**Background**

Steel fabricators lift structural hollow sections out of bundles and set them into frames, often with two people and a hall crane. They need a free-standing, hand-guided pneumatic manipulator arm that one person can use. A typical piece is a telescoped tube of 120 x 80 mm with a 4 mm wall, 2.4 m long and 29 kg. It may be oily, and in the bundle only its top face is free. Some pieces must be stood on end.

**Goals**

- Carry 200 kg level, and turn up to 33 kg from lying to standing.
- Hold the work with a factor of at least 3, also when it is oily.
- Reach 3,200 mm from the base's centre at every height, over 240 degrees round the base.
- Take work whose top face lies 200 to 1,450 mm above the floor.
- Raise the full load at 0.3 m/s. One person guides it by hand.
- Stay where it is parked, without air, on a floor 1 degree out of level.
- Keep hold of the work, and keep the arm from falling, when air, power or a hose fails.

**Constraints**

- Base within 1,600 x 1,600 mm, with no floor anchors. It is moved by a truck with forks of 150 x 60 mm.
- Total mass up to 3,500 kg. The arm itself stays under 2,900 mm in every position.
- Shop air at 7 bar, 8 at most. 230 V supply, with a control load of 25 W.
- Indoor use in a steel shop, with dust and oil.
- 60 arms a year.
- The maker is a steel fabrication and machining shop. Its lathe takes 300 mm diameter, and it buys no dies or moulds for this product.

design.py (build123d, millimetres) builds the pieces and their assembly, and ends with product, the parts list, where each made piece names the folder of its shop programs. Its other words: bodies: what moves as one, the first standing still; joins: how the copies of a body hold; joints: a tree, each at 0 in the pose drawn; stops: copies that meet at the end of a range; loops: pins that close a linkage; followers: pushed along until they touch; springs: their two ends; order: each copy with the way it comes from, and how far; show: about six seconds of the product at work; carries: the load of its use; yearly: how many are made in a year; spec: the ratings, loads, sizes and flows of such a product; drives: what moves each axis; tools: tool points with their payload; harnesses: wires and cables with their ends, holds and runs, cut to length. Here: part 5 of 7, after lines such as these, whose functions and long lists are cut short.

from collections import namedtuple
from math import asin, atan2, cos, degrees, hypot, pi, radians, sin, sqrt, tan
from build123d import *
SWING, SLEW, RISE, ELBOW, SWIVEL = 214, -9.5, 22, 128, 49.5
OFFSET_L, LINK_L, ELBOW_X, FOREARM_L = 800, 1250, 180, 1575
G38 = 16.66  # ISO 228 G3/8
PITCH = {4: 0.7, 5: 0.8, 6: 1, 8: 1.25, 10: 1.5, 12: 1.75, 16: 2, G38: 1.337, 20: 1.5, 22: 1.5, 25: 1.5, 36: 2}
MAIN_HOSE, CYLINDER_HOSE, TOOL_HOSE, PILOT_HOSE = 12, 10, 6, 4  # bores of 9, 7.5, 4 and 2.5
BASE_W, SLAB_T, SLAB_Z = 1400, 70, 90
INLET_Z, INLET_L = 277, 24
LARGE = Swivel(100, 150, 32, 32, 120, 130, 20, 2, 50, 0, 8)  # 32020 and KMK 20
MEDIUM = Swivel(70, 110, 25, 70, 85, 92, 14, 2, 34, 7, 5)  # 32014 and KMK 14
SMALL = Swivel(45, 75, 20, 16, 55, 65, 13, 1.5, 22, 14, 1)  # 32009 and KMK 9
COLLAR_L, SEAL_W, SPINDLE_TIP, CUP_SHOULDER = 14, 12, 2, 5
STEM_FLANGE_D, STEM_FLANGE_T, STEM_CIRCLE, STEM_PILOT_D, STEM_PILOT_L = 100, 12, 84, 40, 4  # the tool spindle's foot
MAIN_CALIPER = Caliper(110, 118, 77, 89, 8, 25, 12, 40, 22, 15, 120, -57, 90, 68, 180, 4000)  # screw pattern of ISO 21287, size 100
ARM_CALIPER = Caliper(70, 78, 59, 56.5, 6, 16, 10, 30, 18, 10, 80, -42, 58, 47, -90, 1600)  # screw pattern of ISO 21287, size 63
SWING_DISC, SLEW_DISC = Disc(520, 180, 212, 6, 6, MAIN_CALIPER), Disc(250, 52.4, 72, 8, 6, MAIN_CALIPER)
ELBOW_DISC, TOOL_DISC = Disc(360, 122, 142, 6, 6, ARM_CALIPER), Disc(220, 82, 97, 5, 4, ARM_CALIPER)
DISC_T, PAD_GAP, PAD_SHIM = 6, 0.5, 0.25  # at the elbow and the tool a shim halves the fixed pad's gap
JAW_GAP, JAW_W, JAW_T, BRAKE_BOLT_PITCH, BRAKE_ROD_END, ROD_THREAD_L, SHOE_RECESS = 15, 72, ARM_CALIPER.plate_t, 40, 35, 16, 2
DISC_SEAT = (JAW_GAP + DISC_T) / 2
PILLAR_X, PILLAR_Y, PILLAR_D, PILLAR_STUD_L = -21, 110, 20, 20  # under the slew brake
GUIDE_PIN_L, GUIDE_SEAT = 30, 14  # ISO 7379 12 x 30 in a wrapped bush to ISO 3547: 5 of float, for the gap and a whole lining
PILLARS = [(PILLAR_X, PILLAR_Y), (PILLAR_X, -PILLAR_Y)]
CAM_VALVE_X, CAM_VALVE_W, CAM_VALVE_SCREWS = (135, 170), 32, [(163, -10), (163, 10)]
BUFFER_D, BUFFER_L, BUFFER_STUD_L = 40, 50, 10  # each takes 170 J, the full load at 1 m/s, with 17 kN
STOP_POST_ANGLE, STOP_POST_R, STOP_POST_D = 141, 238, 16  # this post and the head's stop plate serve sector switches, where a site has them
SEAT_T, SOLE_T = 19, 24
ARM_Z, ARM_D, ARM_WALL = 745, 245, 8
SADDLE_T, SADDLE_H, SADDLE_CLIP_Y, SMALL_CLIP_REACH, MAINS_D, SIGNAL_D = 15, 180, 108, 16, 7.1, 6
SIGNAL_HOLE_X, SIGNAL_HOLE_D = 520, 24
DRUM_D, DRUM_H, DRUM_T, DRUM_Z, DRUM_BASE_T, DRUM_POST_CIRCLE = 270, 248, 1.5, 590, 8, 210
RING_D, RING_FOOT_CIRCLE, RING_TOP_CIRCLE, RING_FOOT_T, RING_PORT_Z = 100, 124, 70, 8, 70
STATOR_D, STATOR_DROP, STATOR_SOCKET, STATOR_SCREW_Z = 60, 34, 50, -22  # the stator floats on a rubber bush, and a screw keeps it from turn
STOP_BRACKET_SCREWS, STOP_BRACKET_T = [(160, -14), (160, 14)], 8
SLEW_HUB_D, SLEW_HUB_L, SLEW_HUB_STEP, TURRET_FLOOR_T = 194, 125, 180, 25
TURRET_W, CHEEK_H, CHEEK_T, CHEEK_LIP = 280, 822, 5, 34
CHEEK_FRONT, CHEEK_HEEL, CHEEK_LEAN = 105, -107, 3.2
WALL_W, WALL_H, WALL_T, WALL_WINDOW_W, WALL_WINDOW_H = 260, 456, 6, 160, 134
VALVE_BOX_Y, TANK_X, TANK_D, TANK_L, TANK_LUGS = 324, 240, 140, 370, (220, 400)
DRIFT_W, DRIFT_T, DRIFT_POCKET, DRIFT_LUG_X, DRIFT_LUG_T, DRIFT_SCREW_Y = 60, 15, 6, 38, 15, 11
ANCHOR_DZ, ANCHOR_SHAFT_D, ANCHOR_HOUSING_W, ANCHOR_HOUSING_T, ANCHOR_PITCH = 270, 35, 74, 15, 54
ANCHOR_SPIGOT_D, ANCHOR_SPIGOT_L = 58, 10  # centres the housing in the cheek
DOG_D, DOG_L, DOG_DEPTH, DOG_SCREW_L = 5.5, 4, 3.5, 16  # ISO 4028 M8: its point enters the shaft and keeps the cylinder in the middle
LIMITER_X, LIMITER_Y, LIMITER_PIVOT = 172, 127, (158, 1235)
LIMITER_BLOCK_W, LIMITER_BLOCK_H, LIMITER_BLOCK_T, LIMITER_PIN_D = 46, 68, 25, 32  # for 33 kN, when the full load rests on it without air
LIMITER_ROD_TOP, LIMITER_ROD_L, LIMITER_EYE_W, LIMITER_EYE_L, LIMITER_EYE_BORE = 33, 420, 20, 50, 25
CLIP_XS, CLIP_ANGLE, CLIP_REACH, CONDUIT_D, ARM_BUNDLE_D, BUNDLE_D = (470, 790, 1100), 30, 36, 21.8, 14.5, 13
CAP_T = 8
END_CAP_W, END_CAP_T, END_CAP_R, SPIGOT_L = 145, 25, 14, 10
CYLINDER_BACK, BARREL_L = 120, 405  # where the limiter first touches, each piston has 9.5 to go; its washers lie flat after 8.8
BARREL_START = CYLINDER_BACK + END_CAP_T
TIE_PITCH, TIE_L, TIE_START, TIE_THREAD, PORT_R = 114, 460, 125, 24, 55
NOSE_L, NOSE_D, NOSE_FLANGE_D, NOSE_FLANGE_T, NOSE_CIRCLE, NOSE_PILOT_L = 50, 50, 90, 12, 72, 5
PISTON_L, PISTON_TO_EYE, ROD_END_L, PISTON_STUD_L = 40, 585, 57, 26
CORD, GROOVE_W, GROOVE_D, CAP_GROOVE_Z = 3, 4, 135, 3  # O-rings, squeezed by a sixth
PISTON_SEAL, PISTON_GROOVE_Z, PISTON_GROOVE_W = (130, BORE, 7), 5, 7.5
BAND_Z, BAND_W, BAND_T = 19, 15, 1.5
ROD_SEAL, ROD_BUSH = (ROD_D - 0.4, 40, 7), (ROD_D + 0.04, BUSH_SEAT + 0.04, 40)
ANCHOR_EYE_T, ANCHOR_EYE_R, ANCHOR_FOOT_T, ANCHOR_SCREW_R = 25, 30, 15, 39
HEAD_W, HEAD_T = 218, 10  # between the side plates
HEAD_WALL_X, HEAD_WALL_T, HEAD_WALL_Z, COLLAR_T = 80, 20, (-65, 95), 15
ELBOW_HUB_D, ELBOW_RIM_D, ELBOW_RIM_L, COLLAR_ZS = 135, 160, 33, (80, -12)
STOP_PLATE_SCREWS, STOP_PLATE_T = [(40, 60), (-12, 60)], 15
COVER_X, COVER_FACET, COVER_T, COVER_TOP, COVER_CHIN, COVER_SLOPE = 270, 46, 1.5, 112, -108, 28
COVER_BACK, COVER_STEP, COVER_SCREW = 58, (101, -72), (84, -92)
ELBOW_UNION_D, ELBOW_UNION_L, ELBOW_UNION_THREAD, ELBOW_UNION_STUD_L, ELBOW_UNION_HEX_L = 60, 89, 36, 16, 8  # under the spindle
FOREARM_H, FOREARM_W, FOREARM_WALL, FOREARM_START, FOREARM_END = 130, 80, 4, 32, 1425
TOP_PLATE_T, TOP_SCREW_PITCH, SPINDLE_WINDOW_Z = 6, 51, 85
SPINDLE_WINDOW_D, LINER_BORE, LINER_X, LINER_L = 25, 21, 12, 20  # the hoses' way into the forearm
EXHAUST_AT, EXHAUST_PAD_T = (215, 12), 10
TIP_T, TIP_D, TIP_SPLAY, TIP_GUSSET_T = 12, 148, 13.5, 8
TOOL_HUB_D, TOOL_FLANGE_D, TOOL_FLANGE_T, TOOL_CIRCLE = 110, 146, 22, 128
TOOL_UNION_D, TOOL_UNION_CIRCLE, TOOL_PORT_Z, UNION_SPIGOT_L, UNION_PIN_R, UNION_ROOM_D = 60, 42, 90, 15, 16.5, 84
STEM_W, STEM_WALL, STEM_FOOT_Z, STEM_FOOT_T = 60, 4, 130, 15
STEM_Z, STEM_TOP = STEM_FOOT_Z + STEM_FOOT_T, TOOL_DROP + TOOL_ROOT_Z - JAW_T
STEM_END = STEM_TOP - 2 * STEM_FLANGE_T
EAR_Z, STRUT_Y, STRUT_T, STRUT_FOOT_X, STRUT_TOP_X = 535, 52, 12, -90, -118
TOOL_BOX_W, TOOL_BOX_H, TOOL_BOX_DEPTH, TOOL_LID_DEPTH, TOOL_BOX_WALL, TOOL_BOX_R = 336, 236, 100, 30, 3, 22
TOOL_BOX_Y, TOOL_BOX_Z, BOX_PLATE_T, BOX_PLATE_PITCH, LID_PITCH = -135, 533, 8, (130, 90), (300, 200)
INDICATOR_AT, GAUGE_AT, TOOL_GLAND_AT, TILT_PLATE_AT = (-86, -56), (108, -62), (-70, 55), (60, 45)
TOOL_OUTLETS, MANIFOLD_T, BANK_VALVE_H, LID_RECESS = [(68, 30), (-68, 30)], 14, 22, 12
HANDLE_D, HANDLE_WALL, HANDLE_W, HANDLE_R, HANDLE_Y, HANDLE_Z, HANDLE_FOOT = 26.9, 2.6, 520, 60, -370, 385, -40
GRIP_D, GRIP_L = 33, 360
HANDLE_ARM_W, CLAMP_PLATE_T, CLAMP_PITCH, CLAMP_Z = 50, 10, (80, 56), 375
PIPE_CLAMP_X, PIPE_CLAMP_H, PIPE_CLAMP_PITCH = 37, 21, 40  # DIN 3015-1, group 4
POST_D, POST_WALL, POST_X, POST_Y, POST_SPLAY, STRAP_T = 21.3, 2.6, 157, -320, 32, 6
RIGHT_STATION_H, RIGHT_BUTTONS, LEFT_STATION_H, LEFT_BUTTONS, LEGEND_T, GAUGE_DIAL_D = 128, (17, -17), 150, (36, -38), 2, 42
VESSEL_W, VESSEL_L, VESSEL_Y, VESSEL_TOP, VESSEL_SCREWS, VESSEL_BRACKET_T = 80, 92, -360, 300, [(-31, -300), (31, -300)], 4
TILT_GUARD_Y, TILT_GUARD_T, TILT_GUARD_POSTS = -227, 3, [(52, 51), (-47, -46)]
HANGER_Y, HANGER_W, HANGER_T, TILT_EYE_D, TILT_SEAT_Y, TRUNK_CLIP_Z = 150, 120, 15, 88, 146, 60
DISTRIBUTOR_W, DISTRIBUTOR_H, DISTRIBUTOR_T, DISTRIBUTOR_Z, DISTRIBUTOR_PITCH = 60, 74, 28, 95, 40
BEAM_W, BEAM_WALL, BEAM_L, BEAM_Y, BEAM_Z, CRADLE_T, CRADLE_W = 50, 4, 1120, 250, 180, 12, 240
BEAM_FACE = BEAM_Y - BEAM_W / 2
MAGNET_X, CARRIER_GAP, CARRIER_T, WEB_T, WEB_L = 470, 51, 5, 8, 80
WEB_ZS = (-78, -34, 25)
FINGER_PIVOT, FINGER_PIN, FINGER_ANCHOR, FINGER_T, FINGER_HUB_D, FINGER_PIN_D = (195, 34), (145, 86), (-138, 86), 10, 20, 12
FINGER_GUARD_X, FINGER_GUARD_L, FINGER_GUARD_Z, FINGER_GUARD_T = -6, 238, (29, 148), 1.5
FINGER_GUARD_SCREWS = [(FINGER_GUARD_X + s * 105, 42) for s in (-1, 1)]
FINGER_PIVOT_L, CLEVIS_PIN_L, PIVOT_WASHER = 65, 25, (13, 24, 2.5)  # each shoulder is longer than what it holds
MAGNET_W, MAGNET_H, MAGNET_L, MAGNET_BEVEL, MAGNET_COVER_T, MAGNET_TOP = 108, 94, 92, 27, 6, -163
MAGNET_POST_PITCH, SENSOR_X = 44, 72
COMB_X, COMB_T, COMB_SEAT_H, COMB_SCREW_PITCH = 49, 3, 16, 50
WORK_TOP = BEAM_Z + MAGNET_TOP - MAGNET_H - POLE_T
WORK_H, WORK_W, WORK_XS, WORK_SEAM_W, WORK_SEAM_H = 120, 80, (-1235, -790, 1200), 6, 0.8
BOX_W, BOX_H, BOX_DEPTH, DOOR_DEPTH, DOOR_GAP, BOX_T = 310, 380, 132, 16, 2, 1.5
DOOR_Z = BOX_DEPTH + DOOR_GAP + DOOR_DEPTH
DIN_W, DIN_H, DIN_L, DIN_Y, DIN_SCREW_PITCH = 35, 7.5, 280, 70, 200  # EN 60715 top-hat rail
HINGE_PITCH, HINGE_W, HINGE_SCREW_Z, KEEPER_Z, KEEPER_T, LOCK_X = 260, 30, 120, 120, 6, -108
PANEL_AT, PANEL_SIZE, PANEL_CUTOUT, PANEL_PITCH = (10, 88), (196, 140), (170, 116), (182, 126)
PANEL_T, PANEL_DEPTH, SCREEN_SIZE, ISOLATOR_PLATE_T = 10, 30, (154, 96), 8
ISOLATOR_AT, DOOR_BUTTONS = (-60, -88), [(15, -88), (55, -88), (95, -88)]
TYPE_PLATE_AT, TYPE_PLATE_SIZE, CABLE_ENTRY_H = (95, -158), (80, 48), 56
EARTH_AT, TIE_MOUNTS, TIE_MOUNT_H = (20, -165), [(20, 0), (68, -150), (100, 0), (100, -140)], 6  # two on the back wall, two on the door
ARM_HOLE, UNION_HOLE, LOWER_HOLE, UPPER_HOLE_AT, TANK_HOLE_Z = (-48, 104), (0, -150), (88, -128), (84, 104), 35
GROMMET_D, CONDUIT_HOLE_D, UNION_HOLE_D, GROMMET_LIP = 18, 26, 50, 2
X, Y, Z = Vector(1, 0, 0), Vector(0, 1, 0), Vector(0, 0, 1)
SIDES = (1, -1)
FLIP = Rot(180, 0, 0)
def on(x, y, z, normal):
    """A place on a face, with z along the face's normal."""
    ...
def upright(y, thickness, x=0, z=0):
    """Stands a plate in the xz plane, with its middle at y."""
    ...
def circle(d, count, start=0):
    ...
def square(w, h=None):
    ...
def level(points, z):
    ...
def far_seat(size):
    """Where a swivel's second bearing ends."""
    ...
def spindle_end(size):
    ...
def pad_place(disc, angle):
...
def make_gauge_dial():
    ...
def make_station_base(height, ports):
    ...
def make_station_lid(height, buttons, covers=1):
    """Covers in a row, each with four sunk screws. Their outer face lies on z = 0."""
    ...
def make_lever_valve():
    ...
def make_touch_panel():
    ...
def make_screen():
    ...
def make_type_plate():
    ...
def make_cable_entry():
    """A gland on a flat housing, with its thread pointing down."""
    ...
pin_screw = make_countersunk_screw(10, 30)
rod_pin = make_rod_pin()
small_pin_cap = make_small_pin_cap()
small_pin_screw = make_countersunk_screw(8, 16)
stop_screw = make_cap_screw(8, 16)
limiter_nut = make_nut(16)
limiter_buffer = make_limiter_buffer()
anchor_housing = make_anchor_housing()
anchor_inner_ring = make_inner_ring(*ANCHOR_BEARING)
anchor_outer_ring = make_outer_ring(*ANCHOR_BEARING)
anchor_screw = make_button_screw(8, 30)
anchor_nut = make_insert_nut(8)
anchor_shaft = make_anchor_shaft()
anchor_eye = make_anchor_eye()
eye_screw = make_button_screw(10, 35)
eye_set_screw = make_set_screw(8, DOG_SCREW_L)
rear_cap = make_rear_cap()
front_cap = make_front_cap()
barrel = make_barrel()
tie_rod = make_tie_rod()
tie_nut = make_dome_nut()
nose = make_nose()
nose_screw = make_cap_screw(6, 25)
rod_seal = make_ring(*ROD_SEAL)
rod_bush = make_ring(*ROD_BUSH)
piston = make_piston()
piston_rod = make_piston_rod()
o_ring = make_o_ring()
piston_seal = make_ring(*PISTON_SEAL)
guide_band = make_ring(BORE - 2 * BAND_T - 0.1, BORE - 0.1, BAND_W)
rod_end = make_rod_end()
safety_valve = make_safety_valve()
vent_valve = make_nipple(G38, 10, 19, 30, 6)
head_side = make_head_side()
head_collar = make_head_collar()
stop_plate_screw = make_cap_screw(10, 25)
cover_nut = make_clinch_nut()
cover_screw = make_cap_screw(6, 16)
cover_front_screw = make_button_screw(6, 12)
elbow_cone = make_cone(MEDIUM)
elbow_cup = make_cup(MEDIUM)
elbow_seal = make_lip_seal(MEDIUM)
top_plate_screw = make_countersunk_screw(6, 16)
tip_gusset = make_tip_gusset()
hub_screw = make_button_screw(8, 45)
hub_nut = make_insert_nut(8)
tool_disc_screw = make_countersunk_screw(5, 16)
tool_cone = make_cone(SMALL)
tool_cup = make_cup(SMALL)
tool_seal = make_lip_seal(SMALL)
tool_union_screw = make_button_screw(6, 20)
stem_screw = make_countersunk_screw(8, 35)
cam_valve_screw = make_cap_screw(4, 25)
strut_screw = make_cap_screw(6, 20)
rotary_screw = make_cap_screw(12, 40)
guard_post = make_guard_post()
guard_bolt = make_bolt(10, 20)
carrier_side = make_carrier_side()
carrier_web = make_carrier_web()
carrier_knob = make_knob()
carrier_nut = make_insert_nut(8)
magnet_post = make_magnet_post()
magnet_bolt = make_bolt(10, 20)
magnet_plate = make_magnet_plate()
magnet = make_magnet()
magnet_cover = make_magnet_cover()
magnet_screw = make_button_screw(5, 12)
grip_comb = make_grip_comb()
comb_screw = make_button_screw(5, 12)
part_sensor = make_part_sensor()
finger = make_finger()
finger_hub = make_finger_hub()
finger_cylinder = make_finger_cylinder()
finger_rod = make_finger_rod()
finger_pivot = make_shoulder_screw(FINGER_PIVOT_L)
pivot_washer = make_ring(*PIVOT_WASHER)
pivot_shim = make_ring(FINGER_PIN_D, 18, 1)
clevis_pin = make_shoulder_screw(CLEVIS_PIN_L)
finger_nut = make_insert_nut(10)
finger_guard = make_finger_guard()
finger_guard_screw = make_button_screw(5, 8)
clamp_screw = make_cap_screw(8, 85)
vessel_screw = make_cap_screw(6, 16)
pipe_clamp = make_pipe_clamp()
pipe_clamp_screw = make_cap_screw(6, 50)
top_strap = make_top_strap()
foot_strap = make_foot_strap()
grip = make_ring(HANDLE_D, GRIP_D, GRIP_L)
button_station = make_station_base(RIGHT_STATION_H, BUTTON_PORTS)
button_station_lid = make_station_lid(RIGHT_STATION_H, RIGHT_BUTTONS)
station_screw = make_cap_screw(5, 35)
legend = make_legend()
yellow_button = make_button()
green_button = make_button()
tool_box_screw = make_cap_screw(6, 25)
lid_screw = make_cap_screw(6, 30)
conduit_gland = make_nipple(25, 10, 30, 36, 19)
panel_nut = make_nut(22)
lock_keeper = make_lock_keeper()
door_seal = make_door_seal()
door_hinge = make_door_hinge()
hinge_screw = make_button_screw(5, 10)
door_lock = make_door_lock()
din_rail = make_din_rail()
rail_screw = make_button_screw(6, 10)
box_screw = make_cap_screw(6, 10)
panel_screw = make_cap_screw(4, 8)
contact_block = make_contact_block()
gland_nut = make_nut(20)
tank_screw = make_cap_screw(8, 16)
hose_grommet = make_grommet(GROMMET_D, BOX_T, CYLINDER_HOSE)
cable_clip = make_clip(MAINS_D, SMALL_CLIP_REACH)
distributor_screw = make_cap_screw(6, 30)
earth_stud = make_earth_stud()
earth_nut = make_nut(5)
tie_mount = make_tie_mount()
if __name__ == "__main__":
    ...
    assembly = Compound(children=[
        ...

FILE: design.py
        *[place * pin_screw for place in both_ends(PIVOTS[:2], TURRET_W / 2 + DRIFT_T) + [cap * Pos(0, 0, CAP_T) for cap in LARGE_CAPS]],  # Pin screw
        *[place * rod_pin for place in ROD_PINS],  # Rod pin
        *[place * small_pin_cap for place in SMALL_CAPS],  # Small pin cap
        *[place * Pos(0, 0, CAP_T) * small_pin_screw for place in SMALL_CAPS],  # Small pin screw
        STOP_BRACKET * make_stop_bracket(),  # Stop bracket-1
        *[STOP_BRACKET * place * stop_screw for place in level(STOP_BRACKET_SCREWS, STOP_BRACKET_T)],  # Stop screw
        STOP_BRACKET * Pos(STOP_POST_R, 0, 0) * make_stop_post(),  # Stop post-1
        STOP_BRACKET * Pos(STOP_POST_R, 0, STOP_BRACKET_T) * make_countersunk_screw(8, 25),  # Stop post screw-1
        LIMITER_BRACKET * make_limiter_bracket(),  # Limiter bracket-1
        LIMITER_BRACKET * Pos(0, 0, -CHEEK_LIP) * make_limiter_ear(),  # Limiter ear-1
        TURRET * on(CHEEK_FRONT, (TURRET_W - CHEEK_LIP) / 2, LIMITER_PIVOT[1], X) * make_limiter_back(),  # Limiter back-1
        LIMITER * upright(0, LIMITER_BLOCK_T) * make_limiter_block(),  # Limiter block-1
        LIMITER * on(0, 0, 0, Y) * make_limiter_pin(),  # Limiter pin-1
        LINK * on(LIMITER_X, 0, 0, Y) * make_limiter_boss(),  # Limiter boss-1
        LINK * on(LIMITER_X, 0, 0, Y) * make_limiter_stud(),  # Limiter stud-1
        LIMITER_EYE * make_limiter_eye(),  # Limiter eye-1
        LIMITER_EYE * Pos(0, 0, -LIMITER_ROD_TOP) * make_threaded_rod(),  # Limiter rod-1
        *[LIMITER_EYE * Pos(0, 0, -drop) * limiter_nut for drop in LIMITER_NUTS],  # Limiter nut
        *[place * limiter_buffer for place in (LIMITER * Pos(0, 0, LIMITER_BLOCK_H / 2), LIMITER_EYE * Pos(0, 0, -HIGH_STOP))],  # Limiter buffer
        *[place * on(0, 0, ANCHOR_HOUSING_T, -Z) * anchor_housing for place in ANCHOR_ENDS],  # Anchor housing
        *[place * Pos(0, 0, -ANCHOR_SPIGOT_L) * anchor_inner_ring for place in ANCHOR_ENDS],  # Anchor inner ring
        *[place * Pos(0, 0, -ANCHOR_SPIGOT_L) * anchor_outer_ring for place in ANCHOR_ENDS],  # Anchor outer ring
        *[place * spot * anchor_screw for place in ANCHOR_ENDS for spot in level(square(ANCHOR_PITCH), ANCHOR_HOUSING_T)],  # Anchor screw
        *[place * on(x, y, -CHEEK_T, -Z) * anchor_nut for place in ANCHOR_ENDS for x, y in square(ANCHOR_PITCH)],  # Anchor nut
        *[place * upright(0, 0) * anchor_shaft for place in CYLINDERS],  # Anchor shaft
        *[place * upright(0, ANCHOR_EYE_T) * anchor_eye for place in CYLINDERS],  # Anchor eye
        *[place * on(CYLINDER_BACK - ANCHOR_FOOT_T, 0, s * ANCHOR_SCREW_R, -X) * eye_screw for place in CYLINDERS for s in SIDES],  # Eye screw
        *[place * on(0, 0, DOG_DEPTH - ANCHOR_SHAFT_D / 2 - DOG_SCREW_L, -Z) * eye_set_screw for place in CYLINDERS],  # Eye set screw
        *[place * rear_cap for place in REAR_CAPS],  # Rear cap
        *[place * front_cap for place in FRONT_CAPS],  # Front cap
        *[place * Pos(0, 0, BARREL_START) * barrel for place in BARRELS],  # Barrel
        *[place * spot * tie_rod for place in BARRELS for spot in level(square(TIE_PITCH), TIE_START)],  # Tie rod
        *[place * spot * tie_nut for place in NOSES for spot in level(square(TIE_PITCH), 0)],  # Tie nut
        *[place * nose for place in NOSES],  # Nose
        *[place * spot * nose_screw for place in NOSES for spot in level(circle(NOSE_CIRCLE, 4, 45), NOSE_FLANGE_T)],  # Nose screw
        *[place * Pos(0, 0, -NOSE_PILOT_L - ROD_SEAL[2]) * rod_seal for place in NOSES],  # Rod seal
        *[place * Pos(0, 0, NOSE_L - ROD_BUSH[2]) * rod_bush for place in NOSES],  # Rod bush
        *[place * piston for place in PISTONS],  # Piston
        *[place * piston_rod for place in PISTONS],  # Piston rod
        *[place * Pos(0, 0, END_CAP_T + CAP_GROOVE_Z + GROOVE_W / 2) * o_ring for place in REAR_CAPS + FRONT_CAPS],  # O-ring
        *[place * Pos(0, 0, PISTON_GROOVE_Z) * piston_seal for place in PISTONS],  # Piston seal
        *[place * Pos(0, 0, BAND_Z) * guide_band for place in PISTONS],  # Guide band
        *[place * Pos(span, 0, 0) * Rot(0, 90, 0) * rod_end for place, span in zip(CYLINDERS, SPANS)],  # Rod end
        NOSES[0] * Pos(0, 0, NOSE_L) * make_bellows(SPANS[0]),  # Upper bellows-1
        NOSES[1] * Pos(0, 0, NOSE_L) * make_bellows(SPANS[1]),  # Lower bellows-1
        *[place * safety_valve for place in FEED_PORTS],  # Safety valve
        *[place * PORT * vent_valve for place in (REAR_CAPS[0], FRONT_CAPS[1])],  # Vent valve
        *[HEAD * upright(s * (HEAD_W + HEAD_T) / 2, HEAD_T) * head_side for s in SIDES],  # Head side
        HEAD * on(HEAD_WALL_X, 0, 0, X) * make_head_wall(),  # Head wall-1
        *[HEAD * Pos(ELBOW_X, 0, z) * head_collar for z in COLLAR_ZS],  # Head collar
        ELBOW_HUB * make_elbow_hub(),  # Elbow hub-1
        ELBOW_HUB * on(0, 0, DISC_SEAT, -Z) * make_elbow_disc(),  # Elbow disc-1
        HEAD * upright(HEAD_W / 2 + HEAD_T + STOP_PLATE_T / 2, STOP_PLATE_T) * make_stop_plate(),  # Stop plate-1
        *[HEAD * on(x, HEAD_W / 2 + HEAD_T + STOP_PLATE_T, z, Y) * stop_plate_screw for x, z in STOP_PLATE_SCREWS],  # Stop plate screw
        HEAD * make_elbow_cover(),  # Elbow cover-1
        HEAD * Pos(COVER_X, 0, COVER_CHIN) * Rot(0, -COVER_SLOPE, 0) * Pos(0, 0, -COVER_T) * make_cover_floor(),  # Cover floor-1
        *[HEAD * on(COVER_SCREW[0], s * (HEAD_W / 2 - COVER_T), COVER_SCREW[1], -s * Y) * cover_nut for s in SIDES],  # Cover nut
        *[HEAD * on(COVER_SCREW[0], s * (HEAD_W / 2 + HEAD_T), COVER_SCREW[1], s * Y) * cover_screw for s in SIDES],  # Cover screw
        *[HEAD * on(COVER_X, 0, z + COLLAR_T / 2, X) * cover_front_screw for z in COLLAR_ZS],  # Cover front screw
        FOREARM * on(0, 0, -2 * JAW_T, -Z) * make_elbow_spindle(),  # Elbow spindle-1
        FOREARM * on(LINER_X, 0, SPINDLE_WINDOW_Z, X) * make_window_liner(),  # Window liner-1
        ELBOW_HUB * make_elbow_collar(),  # Elbow collar-1
        *[place * elbow_cone for place in bearing_places([ELBOW_HUB], MEDIUM)],  # Elbow cone
        *[place * elbow_cup for place in bearing_places([ELBOW_HUB], MEDIUM)],  # Elbow cup
        *[place * elbow_seal for place in bearing_places([ELBOW_HUB], MEDIUM)],  # Elbow seal
        ELBOW_HUB * Pos(0, 0, far_seat(MEDIUM)) * make_elbow_sleeve(),  # Elbow sleeve-1
        ELBOW_HUB * Pos(0, 0, far_seat(MEDIUM) + COLLAR_L) * make_lock_nut(MEDIUM),  # Elbow lock nut-1
        ELBOW_UNION * make_elbow_union_rotor(),  # Elbow union rotor-1
        ELBOW_UNION * make_elbow_union_stator(),  # Elbow union stator-1
        ELBOW_UNION * ELBOW_LUG * make_elbow_torque_rod(),  # Elbow torque rod-1
        FOREARM * Pos(0, 0, FOREARM_H / 2) * make_forearm_tube(),  # Forearm tube-1
        FOREARM * Pos(0, 0, -2 * JAW_T) * make_root_boss(),  # Root boss-1
        FOREARM * Pos(0, 0, -2 * JAW_T) * make_root_pad(),  # Root pad-1
        EXHAUST * Pos(0, 0, -EXHAUST_PAD_T) * make_exhaust_pad(),  # Exhaust pad-1
        FOREARM * Pos(0, 0, -JAW_T) * make_tail_plate(),  # Tail plate-1
        FOREARM * Pos(0, 0, FOREARM_H) * make_top_plate(),  # Top plate-1
        *[FOREARM * Pos(0, s * TOP_SCREW_PITCH / 2, FOREARM_H + TOP_PLATE_T) * top_plate_screw for s in SIDES],  # Top plate screw
        EXHAUST * make_quick_exhaust(),  # Quick exhaust-1
        FOREARM * on(FOREARM_END, 0, FOREARM_H / 2, X) * make_tip_cap(),  # Tip cap-1
        TIP * Pos(0, 0, FOREARM_H) * make_tip_plate(),  # Tip plate-1
        *[FOREARM * Pos(FOREARM_END, s * FOREARM_W / 2, 0) * Rot(0, 0, s * TIP_SPLAY) * upright(s * TIP_GUSSET_T / 2, TIP_GUSSET_T) * tip_gusset for s in SIDES],  # Tip gusset
        TOOL_HUB * make_tool_hub(),  # Tool hub-1
        *[TIP * place * hub_screw for place in level(circle(TOOL_CIRCLE, 8, 22.5), FOREARM_H + TIP_T)],  # Hub screw
        *[TIP * on(x, y, FOREARM_H - TOOL_FLANGE_T, -Z) * hub_nut for x, y in circle(TOOL_CIRCLE, 8, 22.5)],  # Hub nut
        TOOL_HUB * on(0, 0, DISC_SEAT, -Z) * make_tool_disc(),  # Tool disc-1
        *[TOOL_HUB * on(x, y, DISC_SEAT - DISC_T, -Z) * tool_disc_screw for x, y in circle(TOOL_DISC.circle, TOOL_DISC.screws)],  # Tool disc screw
        TOOL_HUB * Rot(0, 0, SWIVEL) * make_tool_spindle(),  # Tool spindle-1
        *[place * tool_cone for place in bearing_places([TOOL_HUB], SMALL)],  # Tool cone
        *[place * tool_cup for place in bearing_places([TOOL_HUB], SMALL)],  # Tool cup
        *[place * tool_seal for place in bearing_places([TOOL_HUB], SMALL)],  # Tool seal
        TOOL_HUB * Pos(0, 0, far_seat(SMALL)) * make_tool_sleeve(),  # Tool sleeve-1
        TOOL_HUB * Pos(0, 0, far_seat(SMALL) + COLLAR_L) * make_lock_nut(SMALL),  # Tool lock nut-1
        TIP * Pos(0, 0, FOREARM_H) * make_tool_union_stator(),  # Tool union stator-1
        TIP * Pos(0, 0, FOREARM_H) * Rot(0, 0, SWIVEL) * make_tool_union_rotor(),  # Tool union rotor-1

        UNION_PLUG * make_union_plug(),  # Union plug-1
        *[TIP * place * tool_union_screw for place in level(circle(TOOL_UNION_CIRCLE, 3), FOREARM_H + TIP_T)],  # Tool union screw
        TOOL * make_stem(),  # Stem-1
        TOOL * Pos(0, 0, STEM_END) * make_stem_flange(),  # Stem flange-1
        TOOL * Pos(0, 0, STEM_TOP) * make_stem_head(),  # Stem head-1
        *[TOOL * place * stem_screw for place in level(circle(STEM_CIRCLE, 4), STEM_TOP + JAW_T)],  # Stem screw
        CAM_VALVE * make_cam_valve(),  # Cam valve-1
        CAM_VALVE * make_cam_plunger(),  # Cam plunger-1
        *[CAM_VALVE * place * cam_valve_screw for place in level(CAM_VALVE_SCREWS, JAW_GAP)],  # Cam valve screw
        TOOL * Pos(0, 0, EAR_Z) * make_stem_ear(),  # Stem ear-1
        TOOL * upright(STRUT_Y, STRUT_T, 0, EAR_Z + JAW_T) * make_brake_strut(),  # Brake strut-1
        *[TOOL * place * strut_screw for place in (Pos(STRUT_TOP_X, STRUT_Y, STEM_TOP + JAW_T), on(STRUT_FOOT_X, STRUT_Y, EAR_Z, -Z))],  # Strut screw
        TOOL * on(0, -STEM_W / 2, TOOL_BOX_Z, -Y) * make_box_stub(),  # Box stub-1
        TOOL_BOX * Pos(0, 0, -BOX_PLATE_T) * make_box_plate(),  # Box plate-1
        TOOL * Pos(0, 0, STEM_FOOT_Z) * make_stem_foot(),  # Stem foot-1
        TOOL * on(-JAW_T / 2, STEM_W / 2, STEM_Z, X) * make_stem_gusset(),  # Stem gusset-1
        TOOL * upright(HANGER_Y + HANGER_T / 2, HANGER_T) * make_hanger(),  # Hanger-1
        TILT * Pos(0, 0, TILT_SEAT_Y) * make_tilt_eye(),  # Tilt eye-1
        TOOL * make_rotary_cylinder(),  # Rotary cylinder-1
        TILT * make_rotary_shaft(),  # Rotary shaft-1
        LEVEL_SWITCH * make_level_switch(),  # Level switch-1
        *[TOOL * place * Pos(0, 0, STEM_FOOT_T) * rotary_screw for place in ROTARY_SCREWS],  # Rotary screw
        TILT * make_key(),  # Tilt key-1
        *[ROTARY_FACE * place * guard_post for place in level(TILT_GUARD_POSTS, 0)],  # Guard post
        TOOL * on(0, TILT_GUARD_Y, 0, -Y) * make_tilt_guard(),  # Tilt guard-1
        *[TOOL * on(x, TILT_GUARD_Y - TILT_GUARD_T, z, -Y) * guard_bolt for x, z in TILT_GUARD_POSTS],  # Guard bolt
        TILT * make_tilt_hub(),  # Tilt hub-1
        TOOL * on(0, BEAM_FACE, 0, -Y) * make_cradle(),  # Cradle-1
        TOOL * Pos(0, BEAM_Y, BEAM_Z) * make_beam(),  # Beam-1
        *[place * upright(s * (CARRIER_GAP + CARRIER_T) / 2, CARRIER_T) * carrier_side for place in CARRIERS for s in SIDES],  # Carrier side
        *[place * Pos(0, 0, z) * carrier_web for place in CARRIERS for z in WEB_ZS],  # Carrier web
        *[TOOL * on(s * MAGNET_X, BEAM_Y - CARRIER_FACE, BEAM_Z, -Y) * carrier_knob for s in SIDES],  # Carrier knob
        *[TOOL * on(s * MAGNET_X, BEAM_Y + CARRIER_FACE, BEAM_Z, Y) * carrier_nut for s in SIDES],  # Carrier nut
        *[place * spot * magnet_post for place in MAGNETS for spot in level(circle(MAGNET_POST_PITCH, 2), WEB_T)],  # Magnet post
        *[place * spot * magnet_bolt for place in CARRIERS for spot in level(circle(MAGNET_POST_PITCH, 2), WEB_ZS[0] + WEB_T)],  # Magnet bolt
        *[place * magnet_plate for place in MAGNETS],  # Magnet plate
        *[place * magnet for place in MAGNETS],  # Magnet
        *[place * face * magnet_cover for place in MAGNETS for face in MAGNET_ENDS],  # Magnet cover
        *[place * spot * Pos(0, 0, MAGNET_COVER_T) * magnet_screw for place in MAGNETS for spot in MAGNET_TAPS],  # Magnet screw
        *[place * seat * grip_comb for place in MAGNETS for seat in COMB_SEATS],  # Grip comb
        *[place * spot * Pos(0, 0, COMB_T) * comb_screw for place in MAGNETS for spot in COMB_TAPS],  # Comb screw, thread lock
        *[place * Pos(SENSOR_X, 0, WEB_T) * part_sensor for place in MAGNETS],  # Part sensor
        *[place * upright(0, FINGER_T, *FINGER_PIVOT) * finger for place in CARRIERS],  # Finger
        *[place * upright(0, 0, *FINGER_PIVOT) * finger_hub for place in CARRIERS],  # Finger hub
        *[place * finger_cylinder for place in FINGER_CYLINDERS],  # Finger cylinder
        *[place * finger_rod for place in FINGER_CYLINDERS],  # Finger rod
        *[place * finger_pivot for place in FINGER_PIVOTS],  # Finger pivot
        *[place * FLIP * pivot_washer for place in FINGER_PIVOTS],  # Pivot washer
        *[place * Pos(0, 0, -FINGER_PIVOT_L) * pivot_shim for place in FINGER_PIVOTS],  # Pivot shim
        *[place * clevis_pin for place in CLEVIS_PINS],  # Clevis pin
        *[place * on(0, 0, -length, -Z) * finger_nut for places, length in ((FINGER_PIVOTS, FINGER_PIVOT_L), (CLEVIS_PINS, CLEVIS_PIN_L)) for place in places],  # Finger nut
        *[place * Pos(FINGER_GUARD_X, 0, 0) * Rot(0, 0, turn) * finger_guard for place in CARRIERS for turn in (0, 180)],  # Finger guard
        *[place * on(x, s * (CARRIER_FACE + FINGER_GUARD_T), z, s * Y) * finger_guard_screw for place in CARRIERS for s in SIDES for x, z in FINGER_GUARD_SCREWS],  # Finger guard screw
        TOOL * Pos(0, BEAM_Y, WORK_TOP - WORK_H / 2) * make_work_tube(),  # Work tube-1
        TOOL * on(0, -STEM_W / 2, CLAMP_Z, -Y) * make_front_clamp_plate(),  # Front clamp plate-1
        TOOL * on(0, STEM_W / 2, CLAMP_Z, Y) * make_back_clamp_plate(),  # Back clamp plate-1
        *[TOOL * on(x, STEM_W / 2 + CLAMP_PLATE_T, CLAMP_Z + z, Y) * clamp_screw for x, z in square(*CLAMP_PITCH)],  # Clamp screw
        TOOL * on(0, -STEM_W / 2 - CLAMP_PLATE_T, HANDLE_Z, -Y) * make_handle_arm(),  # Handle arm-1
        TOOL * on(0, HANDLE_Y + PIPE_CLAMP_H, HANDLE_Z, Y) * make_handle_plate(),  # Handle plate-1
        TOOL * Pos(0, 0, VESSEL_TOP) * make_vessel_bracket(),  # Vessel bracket-1
        TOOL * Pos(0, 0, VESSEL_TOP) * make_reserve_vessel(),  # Reserve vessel-1
        *[TOOL * place * vessel_screw for place in level(VESSEL_SCREWS, VESSEL_TOP + VESSEL_BRACKET_T)],  # Vessel screw
        *[place * pipe_clamp for place in both_ends(PIPE_CLAMPS, 0)],  # Pipe clamp
        *[place * spot * pipe_clamp_screw for place in PIPE_CLAMPS for spot in level(circle(PIPE_CLAMP_PITCH, 2, 90), PIPE_CLAMP_H)],  # Pipe clamp screw
        TOOL * Pos(0, HANDLE_Y, HANDLE_Z) * make_handlebar(),  # Handlebar-1
        POSTS[0] * make_right_post(),  # Right post-1
        POSTS[1] * make_left_post(),  # Left post-1
        *[TOOL * Pos(s * POST_X, POST_Y, HANDLE_Z - STRAP_T / 2) * top_strap for s in SIDES],  # Top strap
        *[TOOL * Location(Plane((s * POST_X, POST_Y, HANDLE_FOOT - STRAP_T), x_dir=(s * (HANDLE_W / 2 - POST_X), HANDLE_Y - POST_Y, 0))) * foot_strap for s in SIDES],  # Foot strap
        *[TOOL * Pos(s * HANDLE_W / 2, HANDLE_Y, HANDLE_Z - HANDLE_R - GRIP_L) * grip for s in SIDES],  # Grip
        *[place * button_station for place in STATIONS[:2]],  # Button station
        *[place * button_station_lid for place in STATION_FACES[:2]],  # Button station lid
        STATIONS[2] * make_station_base(LEFT_STATION_H, SELECTOR_PORTS),  # Selector station-1
        STATION_FACES[2] * make_station_lid(LEFT_STATION_H, LEFT_BUTTONS, 2),  # Selector station lid-1
        STATIONS[3] * make_lever_valve(),  # Lever valve-1
        *[place * spot * Pos(0, 0, POST_D) * station_screw for place in STATIONS for spot in STATION_SCREWS],  # Station screw
        *[place * Pos(0, 0, -LEGEND_T) * legend for place in BUTTONS.values()],  # Legend
        BUTTONS["tilt up"] * make_button(),  # White button-1
        BUTTONS["tilt back"] * make_button(),  # Black button-1
        BUTTONS["release"] * make_button(),  # Red button-1
        *[BUTTONS[job] * yellow_button for job in ("fingers", "tare")],  # Yellow button
        *[BUTTONS[job] * green_button for job in ("grip", "gripped", "start")],  # Green button
        BUTTONS["reset"] * make_button(),  # Blue button-1
        BUTTONS["brakes"] * make_selector(),  # Brake selector-1
        TOOL_BOX * make_tool_box(),  # Tool box-1
        TOOL_LID * make_tool_box_lid(),  # Tool box lid-1
        VALVE_BANK * make_valve_bank(),  # Valve bank-1
        *[TOOL_BOX * place * tool_box_screw for place in level(square(*BOX_PLATE_PITCH), TOOL_BOX_WALL + MANIFOLD_T)],  # Tool box screw
        *[TOOL_LID * place * lid_screw for place in level(square(*LID_PITCH), -LID_RECESS)],  # Lid screw
        *[TOOL_BOX * place * conduit_gland for place in TOOL_GLANDS],  # Conduit gland
        TOOL_LID * Pos(*GAUGE_AT, 0) * make_gauge(),  # Gauge-1
        TOOL_LID * Pos(*GAUGE_AT, 6) * make_gauge_dial(),  # Gauge dial-1
        *[TOOL_LID * on(x, y, -TOOL_BOX_WALL, -Z) * panel_nut for x, y in (INDICATOR_AT, GAUGE_AT)],  # Panel nut
        CABINET * make_cabinet(),  # Cabinet-1
        DOOR * make_cabinet_door(),  # Cabinet door-1
        VALVE_BOX * make_valve_box(),  # Valve box-1
        VALVE_BOX * Pos(0, 0, DOOR_Z) * make_valve_box_door(),  # Valve box door-1
        *[box * Pos(LOCK_X, 0, KEEPER_Z) * lock_keeper for box in BOXES],  # Lock keeper
        *[box * Pos(0, 0, BOX_DEPTH) * door_seal for box in BOXES],  # Door seal
        *[box * place * box_screw for box in BOXES for place in level(BOX_SCREWS, BOX_T)],  # Box screw
        DOOR * Pos(*TYPE_PLATE_AT, 0) * make_type_plate(),  # Type plate-1
        TOOL_LID * Pos(*TILT_PLATE_AT, 0) * make_type_plate(),  # Tilt plate-1
        *[box * Pos(BOX_W / 2 - BOX_T, s * HINGE_PITCH / 2, DOOR_Z - BOX_T) * door_hinge for box in BOXES for s in SIDES],  # Door hinge
        *[box * on(BOX_W / 2, s * HINGE_PITCH / 2, HINGE_SCREW_Z, X) * hinge_screw for box in BOXES for s in SIDES],  # Hinge screw
        *[box * Pos(LOCK_X, 0, DOOR_Z) * door_lock for box in BOXES],  # Door lock
        *[box * Pos(0, s * DIN_Y, BOX_T) * din_rail for box in BOXES for s in SIDES],  # DIN rail
        *[box * place * rail_screw for box in BOXES for place in level(RAIL_SCREWS, BOX_T + 1)],  # Rail screw
        RAIL_PLACES["Terminal block"] * make_rail_unit("Terminal block"),  # Terminal block-1
        RAIL_PLACES["Breaker"] * make_rail_unit("Breaker"),  # Breaker-1
        RAIL_PLACES["Power supply"] * make_rail_unit("Power supply"),  # Power supply-1
        RAIL_PLACES["PLC"] * make_rail_unit("PLC"),  # PLC-1
        RAIL_PLACES["Safety relay"] * make_rail_unit("Safety relay"),  # Safety relay-1
        RAIL_PLACES["Filter regulator"] * make_rail_unit("Filter regulator", 36),  # Filter regulator-1
        RAIL_PLACES["Relay valve"] * make_rail_unit("Relay valve", 46),  # Relay valve-1
        RAIL_PLACES["Blocking valve"] * make_rail_unit("Blocking valve"),  # Blocking valve-1
        RAIL_PLACES["Logic block"] * make_rail_unit("Logic block", bundles=[(ARM_PORT, 7)]),  # Logic block-1
        RAIL_PLACES["No-load regulator"] * make_rail_unit("No-load regulator", 28),  # No-load regulator-1
        RAIL_PLACES["Load regulator"] * make_rail_unit("Load regulator"),  # Load regulator-1
        DOOR * Pos(*PANEL_AT, 0) * make_touch_panel(),  # Touch panel-1
        DOOR * Pos(*PANEL_AT, 0) * make_screen(),  # Screen-1
        *[DOOR * Pos(*PANEL_AT, 0) * on(x, y, -BOX_T, -Z) * panel_screw for x, y in square(*PANEL_PITCH)],  # Panel screw
        DOOR * Pos(*ISOLATOR_AT, 0) * make_isolator_plate(),  # Isolator plate-1
        DOOR * Pos(*ISOLATOR_AT, ISOLATOR_PLATE_T) * make_selector(52, 22),  # Isolator handle-1
        DOOR * Pos(*ISOLATOR_AT, -BOX_T) * make_contact_block(44, 46),  # Isolator switch-1
        STOP_BUTTON * make_stop_button(),  # Stop button-1
        *[place * contact_block for place in CONTACT_BLOCKS],  # Contact block
        CABINET_GLANDS[0] * make_cable_entry(),  # Cable entry-1
        CABINET_GLANDS[1] * make_nipple(20, 10, 24, 26, MAINS_D),  # Cabinet gland-1
        *[place * on(0, 0, -BOX_T, -Z) * gland_nut for place in CABINET_GLANDS],  # Gland nut
        TANK * make_tank(),  # Tank-1
        TANK * RELIEF_PORT * make_nipple(G38, 10, 18, 44),  # Relief valve-1
        *[REAR * on(TANK_X, y, 0, -Z) * tank_screw for y in TANK_LUGS],  # Tank screw
        *[place * hose_grommet for place in GROMMETS],  # Hose grommet
        VALVE_BOX * Pos(*ARM_HOLE, BOX_T) * make_grommet(CONDUIT_HOLE_D, BOX_T + WALL_T, CONDUIT_D),  # Conduit grommet-1
        WALL_GROMMET * make_grommet(GROMMET_D, BOX_T + WALL_T, CYLINDER_HOSE),  # Wall grommet-1
        VALVE_BOX * Pos(*UNION_HOLE, BOX_T) * make_grommet(UNION_HOLE_D, BOX_T + WALL_T, 42),  # Union grommet-1
        OFFSET * Pos(SIGNAL_HOLE_X, 0, ARM_Z + ARM_D / 2) * make_grommet(SIGNAL_HOLE_D, ARM_WALL + 1, 16),  # Signal grommet-1
        TIP_GROMMET * make_grommet(34, TIP_GUSSET_T, ARM_BUNDLE_D),  # Tip grommet-1
        TRUNK_CLIP * make_clip(BUNDLE_D, SMALL_CLIP_REACH),  # Hose clip-1
        *[place * cable_clip for place in SADDLE_CLIPS],  # Cable clip
        DISTRIBUTOR * make_distributor(),  # Distributor-1
        *[DISTRIBUTOR * place * distributor_screw for place in level(circle(DISTRIBUTOR_PITCH, 2), DISTRIBUTOR_T - 8)],  # Distributor screw
        *[place * earth_stud for place in EARTH_STUDS],  # Earth stud
        *[place * Pos(0, 0, 2.8) * earth_nut for place in EARTH_STUDS],  # Earth nut
        *[place * tie_mount for place in [CABINET * spot for spot in level(TIE_MOUNTS[:2], BOX_T)] + [DOOR * on(x, y, -BOX_T, -Z) for x, y in TIE_MOUNTS[2:]] + [TANK_TIE]],  # Tie mount
    ])


# ================================================================ product
S235, S355, C45, DC01 = "mild steel S235", "structural steel S355", "steel C45", "steel DC01"
CRMO = "alloy steel 42CrMo4"  # bought quenched and tempered
TOOL_STEEL = "tool steel O1"
FREE_CUTTING, STAINLESS, BRONZE = "free-cutting steel 11SMnPb30", "stainless steel 304", "phosphor bronze"
AL6061, AL7075 = "aluminium 6061-T6", "aluminium 7075-T6"
ORANGE, DARK, LIGHT_GREY, BLACK_PAINT = "#ea5514 paint", "#2b333b paint", "#cfd0d2 paint", "#1c1d24 paint"
ZINC, BRIGHT, BLACKENED, ALUMINIUM, NICKEL = "zinc steel", "steel", "blackened steel", "aluminium", "nickel"
BLACK, GREY_PLASTIC, RED, YELLOW, RUBBER = "black plastic", "#c6c8ce plastic", "#a82020 plastic", "#e2b92f plastic", "black rubber"
MAIN_BRAKE_CYLINDER, BRAKE_CYLINDER = (f"spring-applied, air-released brake cylinder, bore {caliper.bore}, {caliper.clamp} N" for caliper in (MAIN_CALIPER, ARM_CALIPER))
CAM_VALVE_NAME = "3/2 roller plunger valve, spring return"
FINGER_CYLINDER = "air cylinder ISO 15552 40 x 80 with rear eye and clevis"
ROTARY = "rack-and-pinion rotary air cylinder, bore 125, 90 degrees"
SLIP_RING = "slip ring 3 x 10 A 250 V with one air passage G3/8"
SLEW_UNION_NAME = "rotary union, air passages G3/8 and M5, with slip ring 8 x 2 A"
TOOL_UNION = "rotary union, six air passages"
ELBOW_UNION_NAME = "rotary union, seven air passages, M36 x 2"
MAGNET = "air-switched fine-pole permanent lifting magnet, 3.6 kN breakaway on a 4 mm wall, with two shoe seats"
BUTTON_STATION, SELECTOR_STATION = "control station 72 x 128 with two 3/2 valves", "control station 72 x 150 with two 3/2 valves"
PIVOT_BEARING = "sealed spherical roller bearing BS2-2207-2RS"
ANCHOR_BEARING_NAME = "sealed spherical roller bearing BS2-2205-2RS"
TOUCH_PANEL = "7 inch touch panel 24 V 8 W"


def made(folder, material, finish, threads=None):
    return {"folder": folder, "material": material, "finish": finish, **({"threads": threads} if threads else {})}


def unit(name, finish, material, grams, threads=None):
    return {"bought": name, "finish": finish, "material": material, "grams": grams, **({"threads": threads} if threads else {})}


def plated(name):
    return {"bought": name, "finish": ZINC}


def at(frame, x=0, y=0, z=0):
    return [round(v, 4) for v in (frame * Pos(x, y, z)).position]


def way(frame, direction):
    return [round(v, 7) for v in (frame * Pos(direction)).position - frame.position]


def male(d, z0, z1, pitch=None):
    return [{"male": True, "d": d, "pitch": pitch or PITCH[d], "from": [0, 0, z0], "to": [0, 0, z1]}]


def female(d, places, depth, pitch=None):
    return [{"male": False, "d": d, "pitch": pitch or PITCH[d], "from": at(place), "to": at(place, z=-depth)} for place in places]


def nut_thread(size):
    return male(size.bore, far_seat(size) + SEAL_W, spindle_end(size), size.pitch)


def lock_nut(name, size, grams):
    return unit(f"self-locking bearing nut {name}", BLACKENED, "steel", grams, female(size.bore, [FLIP], size.nut_h, size.pitch))


def lined_shoe(caliper, grams):
    back = caliper.plate_t - SHOE_RECESS
    return unit(f"brake pad {caliper.pad_d} on a steel back of {back}, with M{caliper.stud} stud", "#4a4038 paint", "steel", grams, male(caliper.stud, -back, -back - caliper.stud))


def operator(name, finish):
    return unit(f"22 mm {name}", finish, "PA6", 18, male(22, 0, -14))


PIECES = {
    "Skid plate": made("skid_plate", S235, DARK),
    "Side rib": made("side_rib", S235, DARK),
    "Middle rib": made("middle_rib", S235, DARK),
    "Rib cap": made("rib_cap", S235, DARK),
    "Lower slab": made("lower_slab", S235, DARK),
    "Upper slab": made("upper_slab", S235, DARK),
    "Slab lug": made("slab_lug", S235, DARK),
    "Slab spacer": unit("spacer bush 17 x 28 x 20", ZINC, "steel", 61),
    "Slab washer": unit("large washer ISO 7093 for M16", ZINC, "steel", 41),
    "Slab bolt": {"bought": "ISO4017 M16x80"},
    "Slab nut": {"bought": "ISO4032 M16"},
    "Leveller": unit("levelling foot M16, pad 50, 30 kN", ZINC, "steel", 340, male(16, 24, SLAB_Z + 32)),
    "Leveller nut": {"bought": "ISO4032 M16"},
    "Foot plate": made("foot_plate", S355, DARK),
    "Column": made("column", S355, DARK),
    "Column gusset": made("column_gusset", S355, DARK),
    "Foot washer": {"bought": "ISO7089 M16"},
    "Foot screw": plated("ISO4762 M16x55"),
    "Air inlet": unit("bulkhead air coupling DN 7.2, G3/8, for 12 mm hose", NICKEL, "brass", 90, male(G38, 0, -INLET_L)),
    "Mains inlet": unit("M23 power inlet, 3 pins, 250 V 16 A", NICKEL, "brass", 110, male(20, 0, -INLET_L)),
    "Column plug": unit("screw plug M20 x 1.5", ZINC, "steel", 58, male(20, 0, -12)),
    "Grease nipple": unit("grease nipple DIN 71412 A M6", ZINC, "steel", 3, male(6, 0, -5.5)),
    "Stay": made("stay", S235, ZINC),
    "Centre tube": made("centre_tube", S235, ZINC),
    "Stay screw": plated("ISO4762 M6x16"),
    "Swing spindle": made("swing_spindle", CRMO, BRIGHT, nut_thread(LARGE)),
    "Slew spindle": made("slew_spindle", CRMO, ORANGE, nut_thread(LARGE)),
    "Main collar": made("main_collar", C45, BRIGHT),
    "Main cone": unit("tapered roller bearing 32020 X", BRIGHT, "steel", 1300),
    "Main cup": unit("tapered roller bearing 32020 X", BRIGHT, "steel", 600),
    "Main seal": unit("shaft seal 120 x 150 x 12", RUBBER, "rubber NBR", 110),
    "Main sleeve": made("main_sleeve", C45, BRIGHT),
    "Main lock nut": lock_nut("KMK 20", LARGE, 700),
    "Swing disc": made("swing_disc", S355, ZINC),
    "Disc screw": plated("ISO10642 M6x16"),
    "Swing stop": made("swing_stop", S355, DARK),
    "Elbow stop": made("elbow_stop", S355, ORANGE),
    "Slew stop": made("slew_stop", S355, DARK),
    "Slew lug": made("slew_lug", S355, ORANGE),
    "Stop buffer": unit("cellular polyurethane buffer 40 x 50, 170 J, with M8 stud", GREY_PLASTIC, "TPU", 55, male(8, 0, -BUFFER_STUD_L)),
    "Sole dowel": {"bought": "ISO2338 10x32"},
    "Swing flange": made("swing_flange", S355, DARK),
    "Swing brake plate": made("swing_brake_plate", S355, DARK),
    "Slew brake plate": made("slew_brake_plate", S355, ZINC),
    "Brake pillar": made("brake_pillar", C45, ZINC, male(12, 0, -PILLAR_STUD_L)),
    "Guide bush": unit("PTFE-lined bronze bush 12 x 14 x 25", "bronze", "bronze", 8),

    "Guide pin": unit("shoulder screw ISO 7379 12 x 30", ZINC, "steel", 51, male(10, -GUIDE_PIN_L, -GUIDE_PIN_L - 16)),
    "Main brake spacer": made("main_brake_spacer", S235, ZINC),
    "Main brake jaw": made("main_brake_jaw", S355, ZINC),
    "Main brake bolt": plated("ISO4762 M10x45"),
    "Main brake pad": unit("brake pad 40 with M12 stud", "#4a4038 paint", "steel", 36, male(12, 0, -12)),
    "Main brake shoe": lined_shoe(MAIN_CALIPER, 160),
    "Main brake cylinder": unit(MAIN_BRAKE_CYLINDER, ALUMINIUM, "aluminium", 2100),
    "Main brake rod": unit(MAIN_BRAKE_CYLINDER, BRIGHT, "steel", 70, female(12, [FLIP], ROD_THREAD_L)),
    "Main brake screw": plated("ISO4762 M8x80"),
    "Brake spacer": made("brake_spacer", S235, ZINC),
    "Brake jaw": made("brake_jaw", S355, ZINC),
    "Brake bolt": plated("ISO4762 M10x35"),
    "Pad shim": unit("shim ring 10 x 22 x 0.25", BRIGHT, "steel", 0.6),
    "Brake pad": unit("brake pad 30 with M10 stud", "#4a4038 paint", "steel", 20, male(10, 0, -10)),
    "Brake shoe": lined_shoe(ARM_CALIPER, 62),
    "Brake cylinder": unit(BRAKE_CYLINDER, ALUMINIUM, "aluminium", 720),
    "Brake rod": unit(BRAKE_CYLINDER, BRIGHT, "steel", 33, female(10, [FLIP], ROD_THREAD_L)),
    "Brake screw": plated("ISO4762 M6x60"),
    "Sole plate": made("sole_plate", S355, DARK, female(10, level(circle(DRUM_POST_CIRCLE, 4, 22.5), SOLE_T), SOLE_T)),
    "Sole bolt": {"bought": "ISO4017 M16x55"},
    "Root plate": made("root_plate", S355, DARK),
    "Root gusset": made("root_gusset", S355, DARK),
    "Offset tube": made("offset_tube", S355, DARK),
    "End plate": made("end_plate", S355, DARK),
    "Seat plate": made("seat_plate", S355, DARK),
    "Seat gusset": made("seat_gusset", S355, DARK),
    "Saddle": made("saddle", S235, DARK),
    "Drum post": made("drum_post", FREE_CUTTING, ZINC, male(10, 0, -16)),
    "Drum base": made("drum_base", S235, DARK),
    "Drum screw": plated("ISO4762 M10x20"),
    "Slip ring rotor": unit(SLIP_RING, ALUMINIUM, "aluminium", 3200, female(5, level(circle(RING_TOP_CIRCLE, 3, 100), DRUM_H), 12) + female(20, [Pos(0, 0, DRUM_H)], 14)),
    "Slip ring stator": unit(SLIP_RING, BRIGHT, "steel", 1800, female(6, [on(-STATOR_D / 2, 0, STATOR_SCREW_Z, -X)], 5)),
    "Stator bush": unit("rubber ring 41 x 51 x 7", RUBBER, "rubber NBR", 5),
    "Stator screw": plated("ISO4762 M6x12"),
    "Rotor screw": plated("ISO4762 M6x16"),
    "Drum shell": made("drum_shell", STAINLESS, STAINLESS),
    "Drum lid": made("drum_lid", STAINLESS, STAINLESS),
    "Drum lid screw": plated("ISO7380 M5x10"),
    "Drum gland": unit("angled cable gland M20", BLACK, "PA6", 30, male(20, 0, -10)),
    "Slew washer": {"bought": "ISO7089 M12"},
    "Slew bolt": {"bought": "ISO4017 M12x80"},
    "Slew nut": {"bought": "ISO7040 M12"},
    "Slew hub": made("slew_hub", S355, ORANGE),
    "Turret floor": made("turret_floor", S355, ORANGE, female(12, [pad_place(SLEW_DISC, 180) * place for place in level(PILLARS, TURRET_FLOOR_T)], TURRET_FLOOR_T)),
    "Left cheek": made("left_cheek", S355, ORANGE),
    "Right cheek": made("right_cheek", S355, ORANGE),
    "Cheek doubler": made("cheek_doubler", S355, ORANGE),
    "Rear wall": made("rear_wall", S355, ORANGE),
    "Drift lug": made("drift_lug", S355, ORANGE),
    "Drift screw": {"bought": "ISO4017 M12x40"},
    "Drift nut": {"bought": "ISO4032 M12"},
    "Drift plate": made("drift_plate", S355, ZINC),
    "Drift plate screw": plated("ISO7380 M10x30"),
    "Slew disc": made("slew_disc", S355, ZINC),
    "Slew union stator": unit(SLEW_UNION_NAME, BRIGHT, "steel", 900),
    "Slew union rotor": unit(SLEW_UNION_NAME, "brass", "brass", 600, female(6, [UNION_LUG], 12)),
    "Slew union screw": plated("ISO4762 M8x30"),
    "Torque rod": made("torque_rod", FREE_CUTTING, ZINC, male(6, 0, -10)),
    "Torque fork": made("torque_fork", S235, ZINC),
    "Torque screw": plated("ISO7380 M6x16"),
    "Link tube": made("link_tube", S355, ORANGE),
    "Link rail": made("link_rail", S355, ORANGE),
    "Link boss": made("link_boss", S355, ORANGE),
    "Link horn": made("link_horn", S355, ORANGE),
    "Conduit clip": unit("conduit clip NW16 with M6 stud", BLACK, "PA6", 14, male(6, 0, -7)),
    "Pivot inner ring": unit(PIVOT_BEARING, BRIGHT, "steel", 170),
    "Pivot outer ring": unit(PIVOT_BEARING, BRIGHT, "steel", 350),
    "Middle spacer": made("middle_spacer", S355, ZINC),
    "Turret spacer": made("turret_spacer", S355, ZINC),
    "Head shim": unit("shim ring DIN 988 35 x 45 x 0.5", BRIGHT, "steel", 2.5),
    "Turret pin": made("turret_pin", CRMO, BRIGHT),
    "Head pin": made("head_pin", CRMO, BRIGHT),
    "Large pin cap": made("large_pin_cap", FREE_CUTTING, ZINC),
    "Pin screw": plated("ISO10642 M10x30"),
    "Rod pin": made("rod_pin", CRMO, BRIGHT),
    "Small pin cap": made("small_pin_cap", FREE_CUTTING, ZINC),
    "Small pin screw": plated("ISO10642 M8x16"),
    "Stop bracket": made("stop_bracket", S355, ZINC),
    "Stop screw": plated("ISO4762 M8x16"),
    "Stop post": made("stop_post", C45, ZINC),
    "Stop post screw": plated("ISO10642 M8x25"),
    "Limiter bracket": made("limiter_bracket", S355, ORANGE),
    "Limiter ear": made("limiter_ear", S355, ORANGE),
    "Limiter back": made("limiter_back", S355, ORANGE),
    "Limiter block": made("limiter_block", S355, ZINC),
    "Limiter pin": made("limiter_pin", CRMO, BRIGHT),
    "Limiter boss": made("limiter_boss", S355, ORANGE),
    "Limiter stud": made("limiter_stud", CRMO, BRIGHT),
    "Limiter eye": unit("rod end bearing GIHR-K 25, female M16 x 1.5, 72 kN", ZINC, "steel", 470, female(16, [on(0, 0, -LIMITER_EYE_L, -Z)], 18, 1.5)),
    "Limiter rod": unit("threaded rod M16 x 1.5, class 8.8, 420 long", ZINC, "steel", 590, male(16, 0, -LIMITER_ROD_L, 1.5)),
    "Limiter nut": {"bought": "ISO4032 M16x1.5"},
    "Limiter buffer": unit("stack of four conical washers DIN 6796 for M16", BLACKENED, "steel", 121),
    "Anchor housing": made("anchor_housing", S235, BLACKENED),
    "Anchor inner ring": unit(ANCHOR_BEARING_NAME, BRIGHT, "steel", 70),
    "Anchor outer ring": unit(ANCHOR_BEARING_NAME, BRIGHT, "steel", 170),
    "Anchor screw": plated("ISO7380 M8x30"),
    "Anchor nut": {"bought": "ISO7040 M8"},
    "Anchor shaft": made("anchor_shaft", CRMO, BRIGHT),
    "Anchor eye": made("anchor_eye", S355, BLACKENED),
    "Eye screw": plated("ISO7380 M10x35"),  # class 10.9; the low head clears the lower link's boss when the arm is fully up
    "Eye set screw": unit("set screw with dog point ISO 4028 M8 x 16", BLACKENED, "steel", 4.5, male(8, 0, DOG_L - DOG_SCREW_L)),
    "Rear cap": made("rear_cap", AL6061, ALUMINIUM, female(10, level(square(TIE_PITCH), END_CAP_T), END_CAP_T)),
    "Front cap": made("front_cap", AL6061, ALUMINIUM),
    "Barrel": made("barrel", AL6061, ALUMINIUM),
    "Tie rod": made("tie_rod", C45, ZINC, male(10, 0, TIE_THREAD) + male(10, TIE_L - TIE_THREAD, TIE_L)),
    "Tie nut": {"bought": "DIN1587 M10"},
    "Nose": made("nose", AL6061, ALUMINIUM),
    "Nose screw": plated("ISO4762 M6x25"),
    "Rod seal": unit("low-friction rod lip seal 30 x 40 x 7", RUBBER, "rubber NBR", 4),
    "Rod bush": unit("PTFE-lined bronze bush 30 x 34 x 40", "bronze", "bronze", 62),
    "Piston": made("piston", AL6061, ALUMINIUM, female(20, [Pos(0, 0, PISTON_L)], PISTON_STUD_L + 1)),
    "Piston rod": made("piston_rod", C45, "chrome", male(20, PISTON_L - PISTON_STUD_L, PISTON_L)),
    "O-ring": {"bought": "ORING 135x3"},
    "Piston seal": unit("low-friction piston lip seal 130 x 140 x 7", RUBBER, "rubber NBR", 14),
    "Guide band": {**unit("piston guide tape 15 x 1.5, PTFE", "brown plastic", "PTFE", 20), "flexible": True},
    "Rod end": unit("rod end bearing ISO 12240-4 K 20, male M20 x 1.5, with its lock nut", ZINC, "steel", 400, male(20, -ROD_END_L, -78)),
    "Upper bellows": unit("rod bellows 30/50, 55 to 405 long, upper", RUBBER, "rubber CR", 70),
    "Lower bellows": unit("rod bellows 30/50, 55 to 405 long, lower", RUBBER, "rubber CR", 70),
    "Safety valve": unit("two-way excess-flow valve G3/8, swivelling, for 10 mm hose, with gauge port", NICKEL, "aluminium", 95, male(G38, 0, -10)),
    "Vent valve": unit("excess-flow vent valve G3/8 with silencer", NICKEL, "brass", 60, male(G38, 0, -10)),
    "Head side": made("head_side", S355, ORANGE),
    "Head wall": made("head_wall", S355, ORANGE),
    "Head collar": made("head_collar", S355, ORANGE),
    "Elbow hub": made("elbow_hub", S355, ORANGE),
    "Elbow disc": made("elbow_disc", S355, ZINC),
    "Stop plate": made("stop_plate", S355, ZINC),
    "Stop plate screw": plated("ISO4762 M10x25"),
    "Elbow cover": made("elbow_cover", DC01, BLACK_PAINT),
    "Cover floor": made("cover_floor", DC01, BLACK_PAINT),
    "Cover nut": {"bought": "CLINCH M6"},
    "Cover screw": plated("ISO4762 M6x16"),
    "Cover front screw": plated("ISO7380 M6x12"),
    "Elbow spindle": made("elbow_spindle", CRMO, BRIGHT, nut_thread(MEDIUM) + female(ELBOW_UNION_THREAD, [Pos(0, 0, spindle_end(MEDIUM))], ELBOW_UNION_STUD_L + 4)),
    "Window liner": unit("rubber sleeve 21 x 25 x 20", RUBBER, "rubber EPDM", 4),
    "Elbow collar": made("elbow_collar", C45, BRIGHT),
    "Elbow cone": unit("tapered roller bearing 32014 X", BRIGHT, "steel", 570),
    "Elbow cup": unit("tapered roller bearing 32014 X", BRIGHT, "steel", 270),
    "Elbow seal": unit("shaft seal 85 x 110 x 12", RUBBER, "rubber NBR", 65),
    "Elbow sleeve": made("elbow_sleeve", C45, BRIGHT),
    "Elbow lock nut": lock_nut("KMK 14", MEDIUM, 240),
    "Elbow union rotor": unit(ELBOW_UNION_NAME, BRIGHT, "steel", 560, male(ELBOW_UNION_THREAD, 0, -ELBOW_UNION_STUD_L)),
    "Elbow union stator": unit(ELBOW_UNION_NAME, ALUMINIUM, "aluminium", 570, female(6, [ELBOW_LUG], 12)),
    "Elbow torque rod": made("elbow_torque_rod", FREE_CUTTING, ZINC, male(6, 0, -10)),
    "Forearm tube": made("forearm_tube", S355, ORANGE),
    "Root boss": made("root_boss", S355, ORANGE),
    "Root pad": made("root_pad", S355, ORANGE),
    "Exhaust pad": made("exhaust_pad", S235, ORANGE),
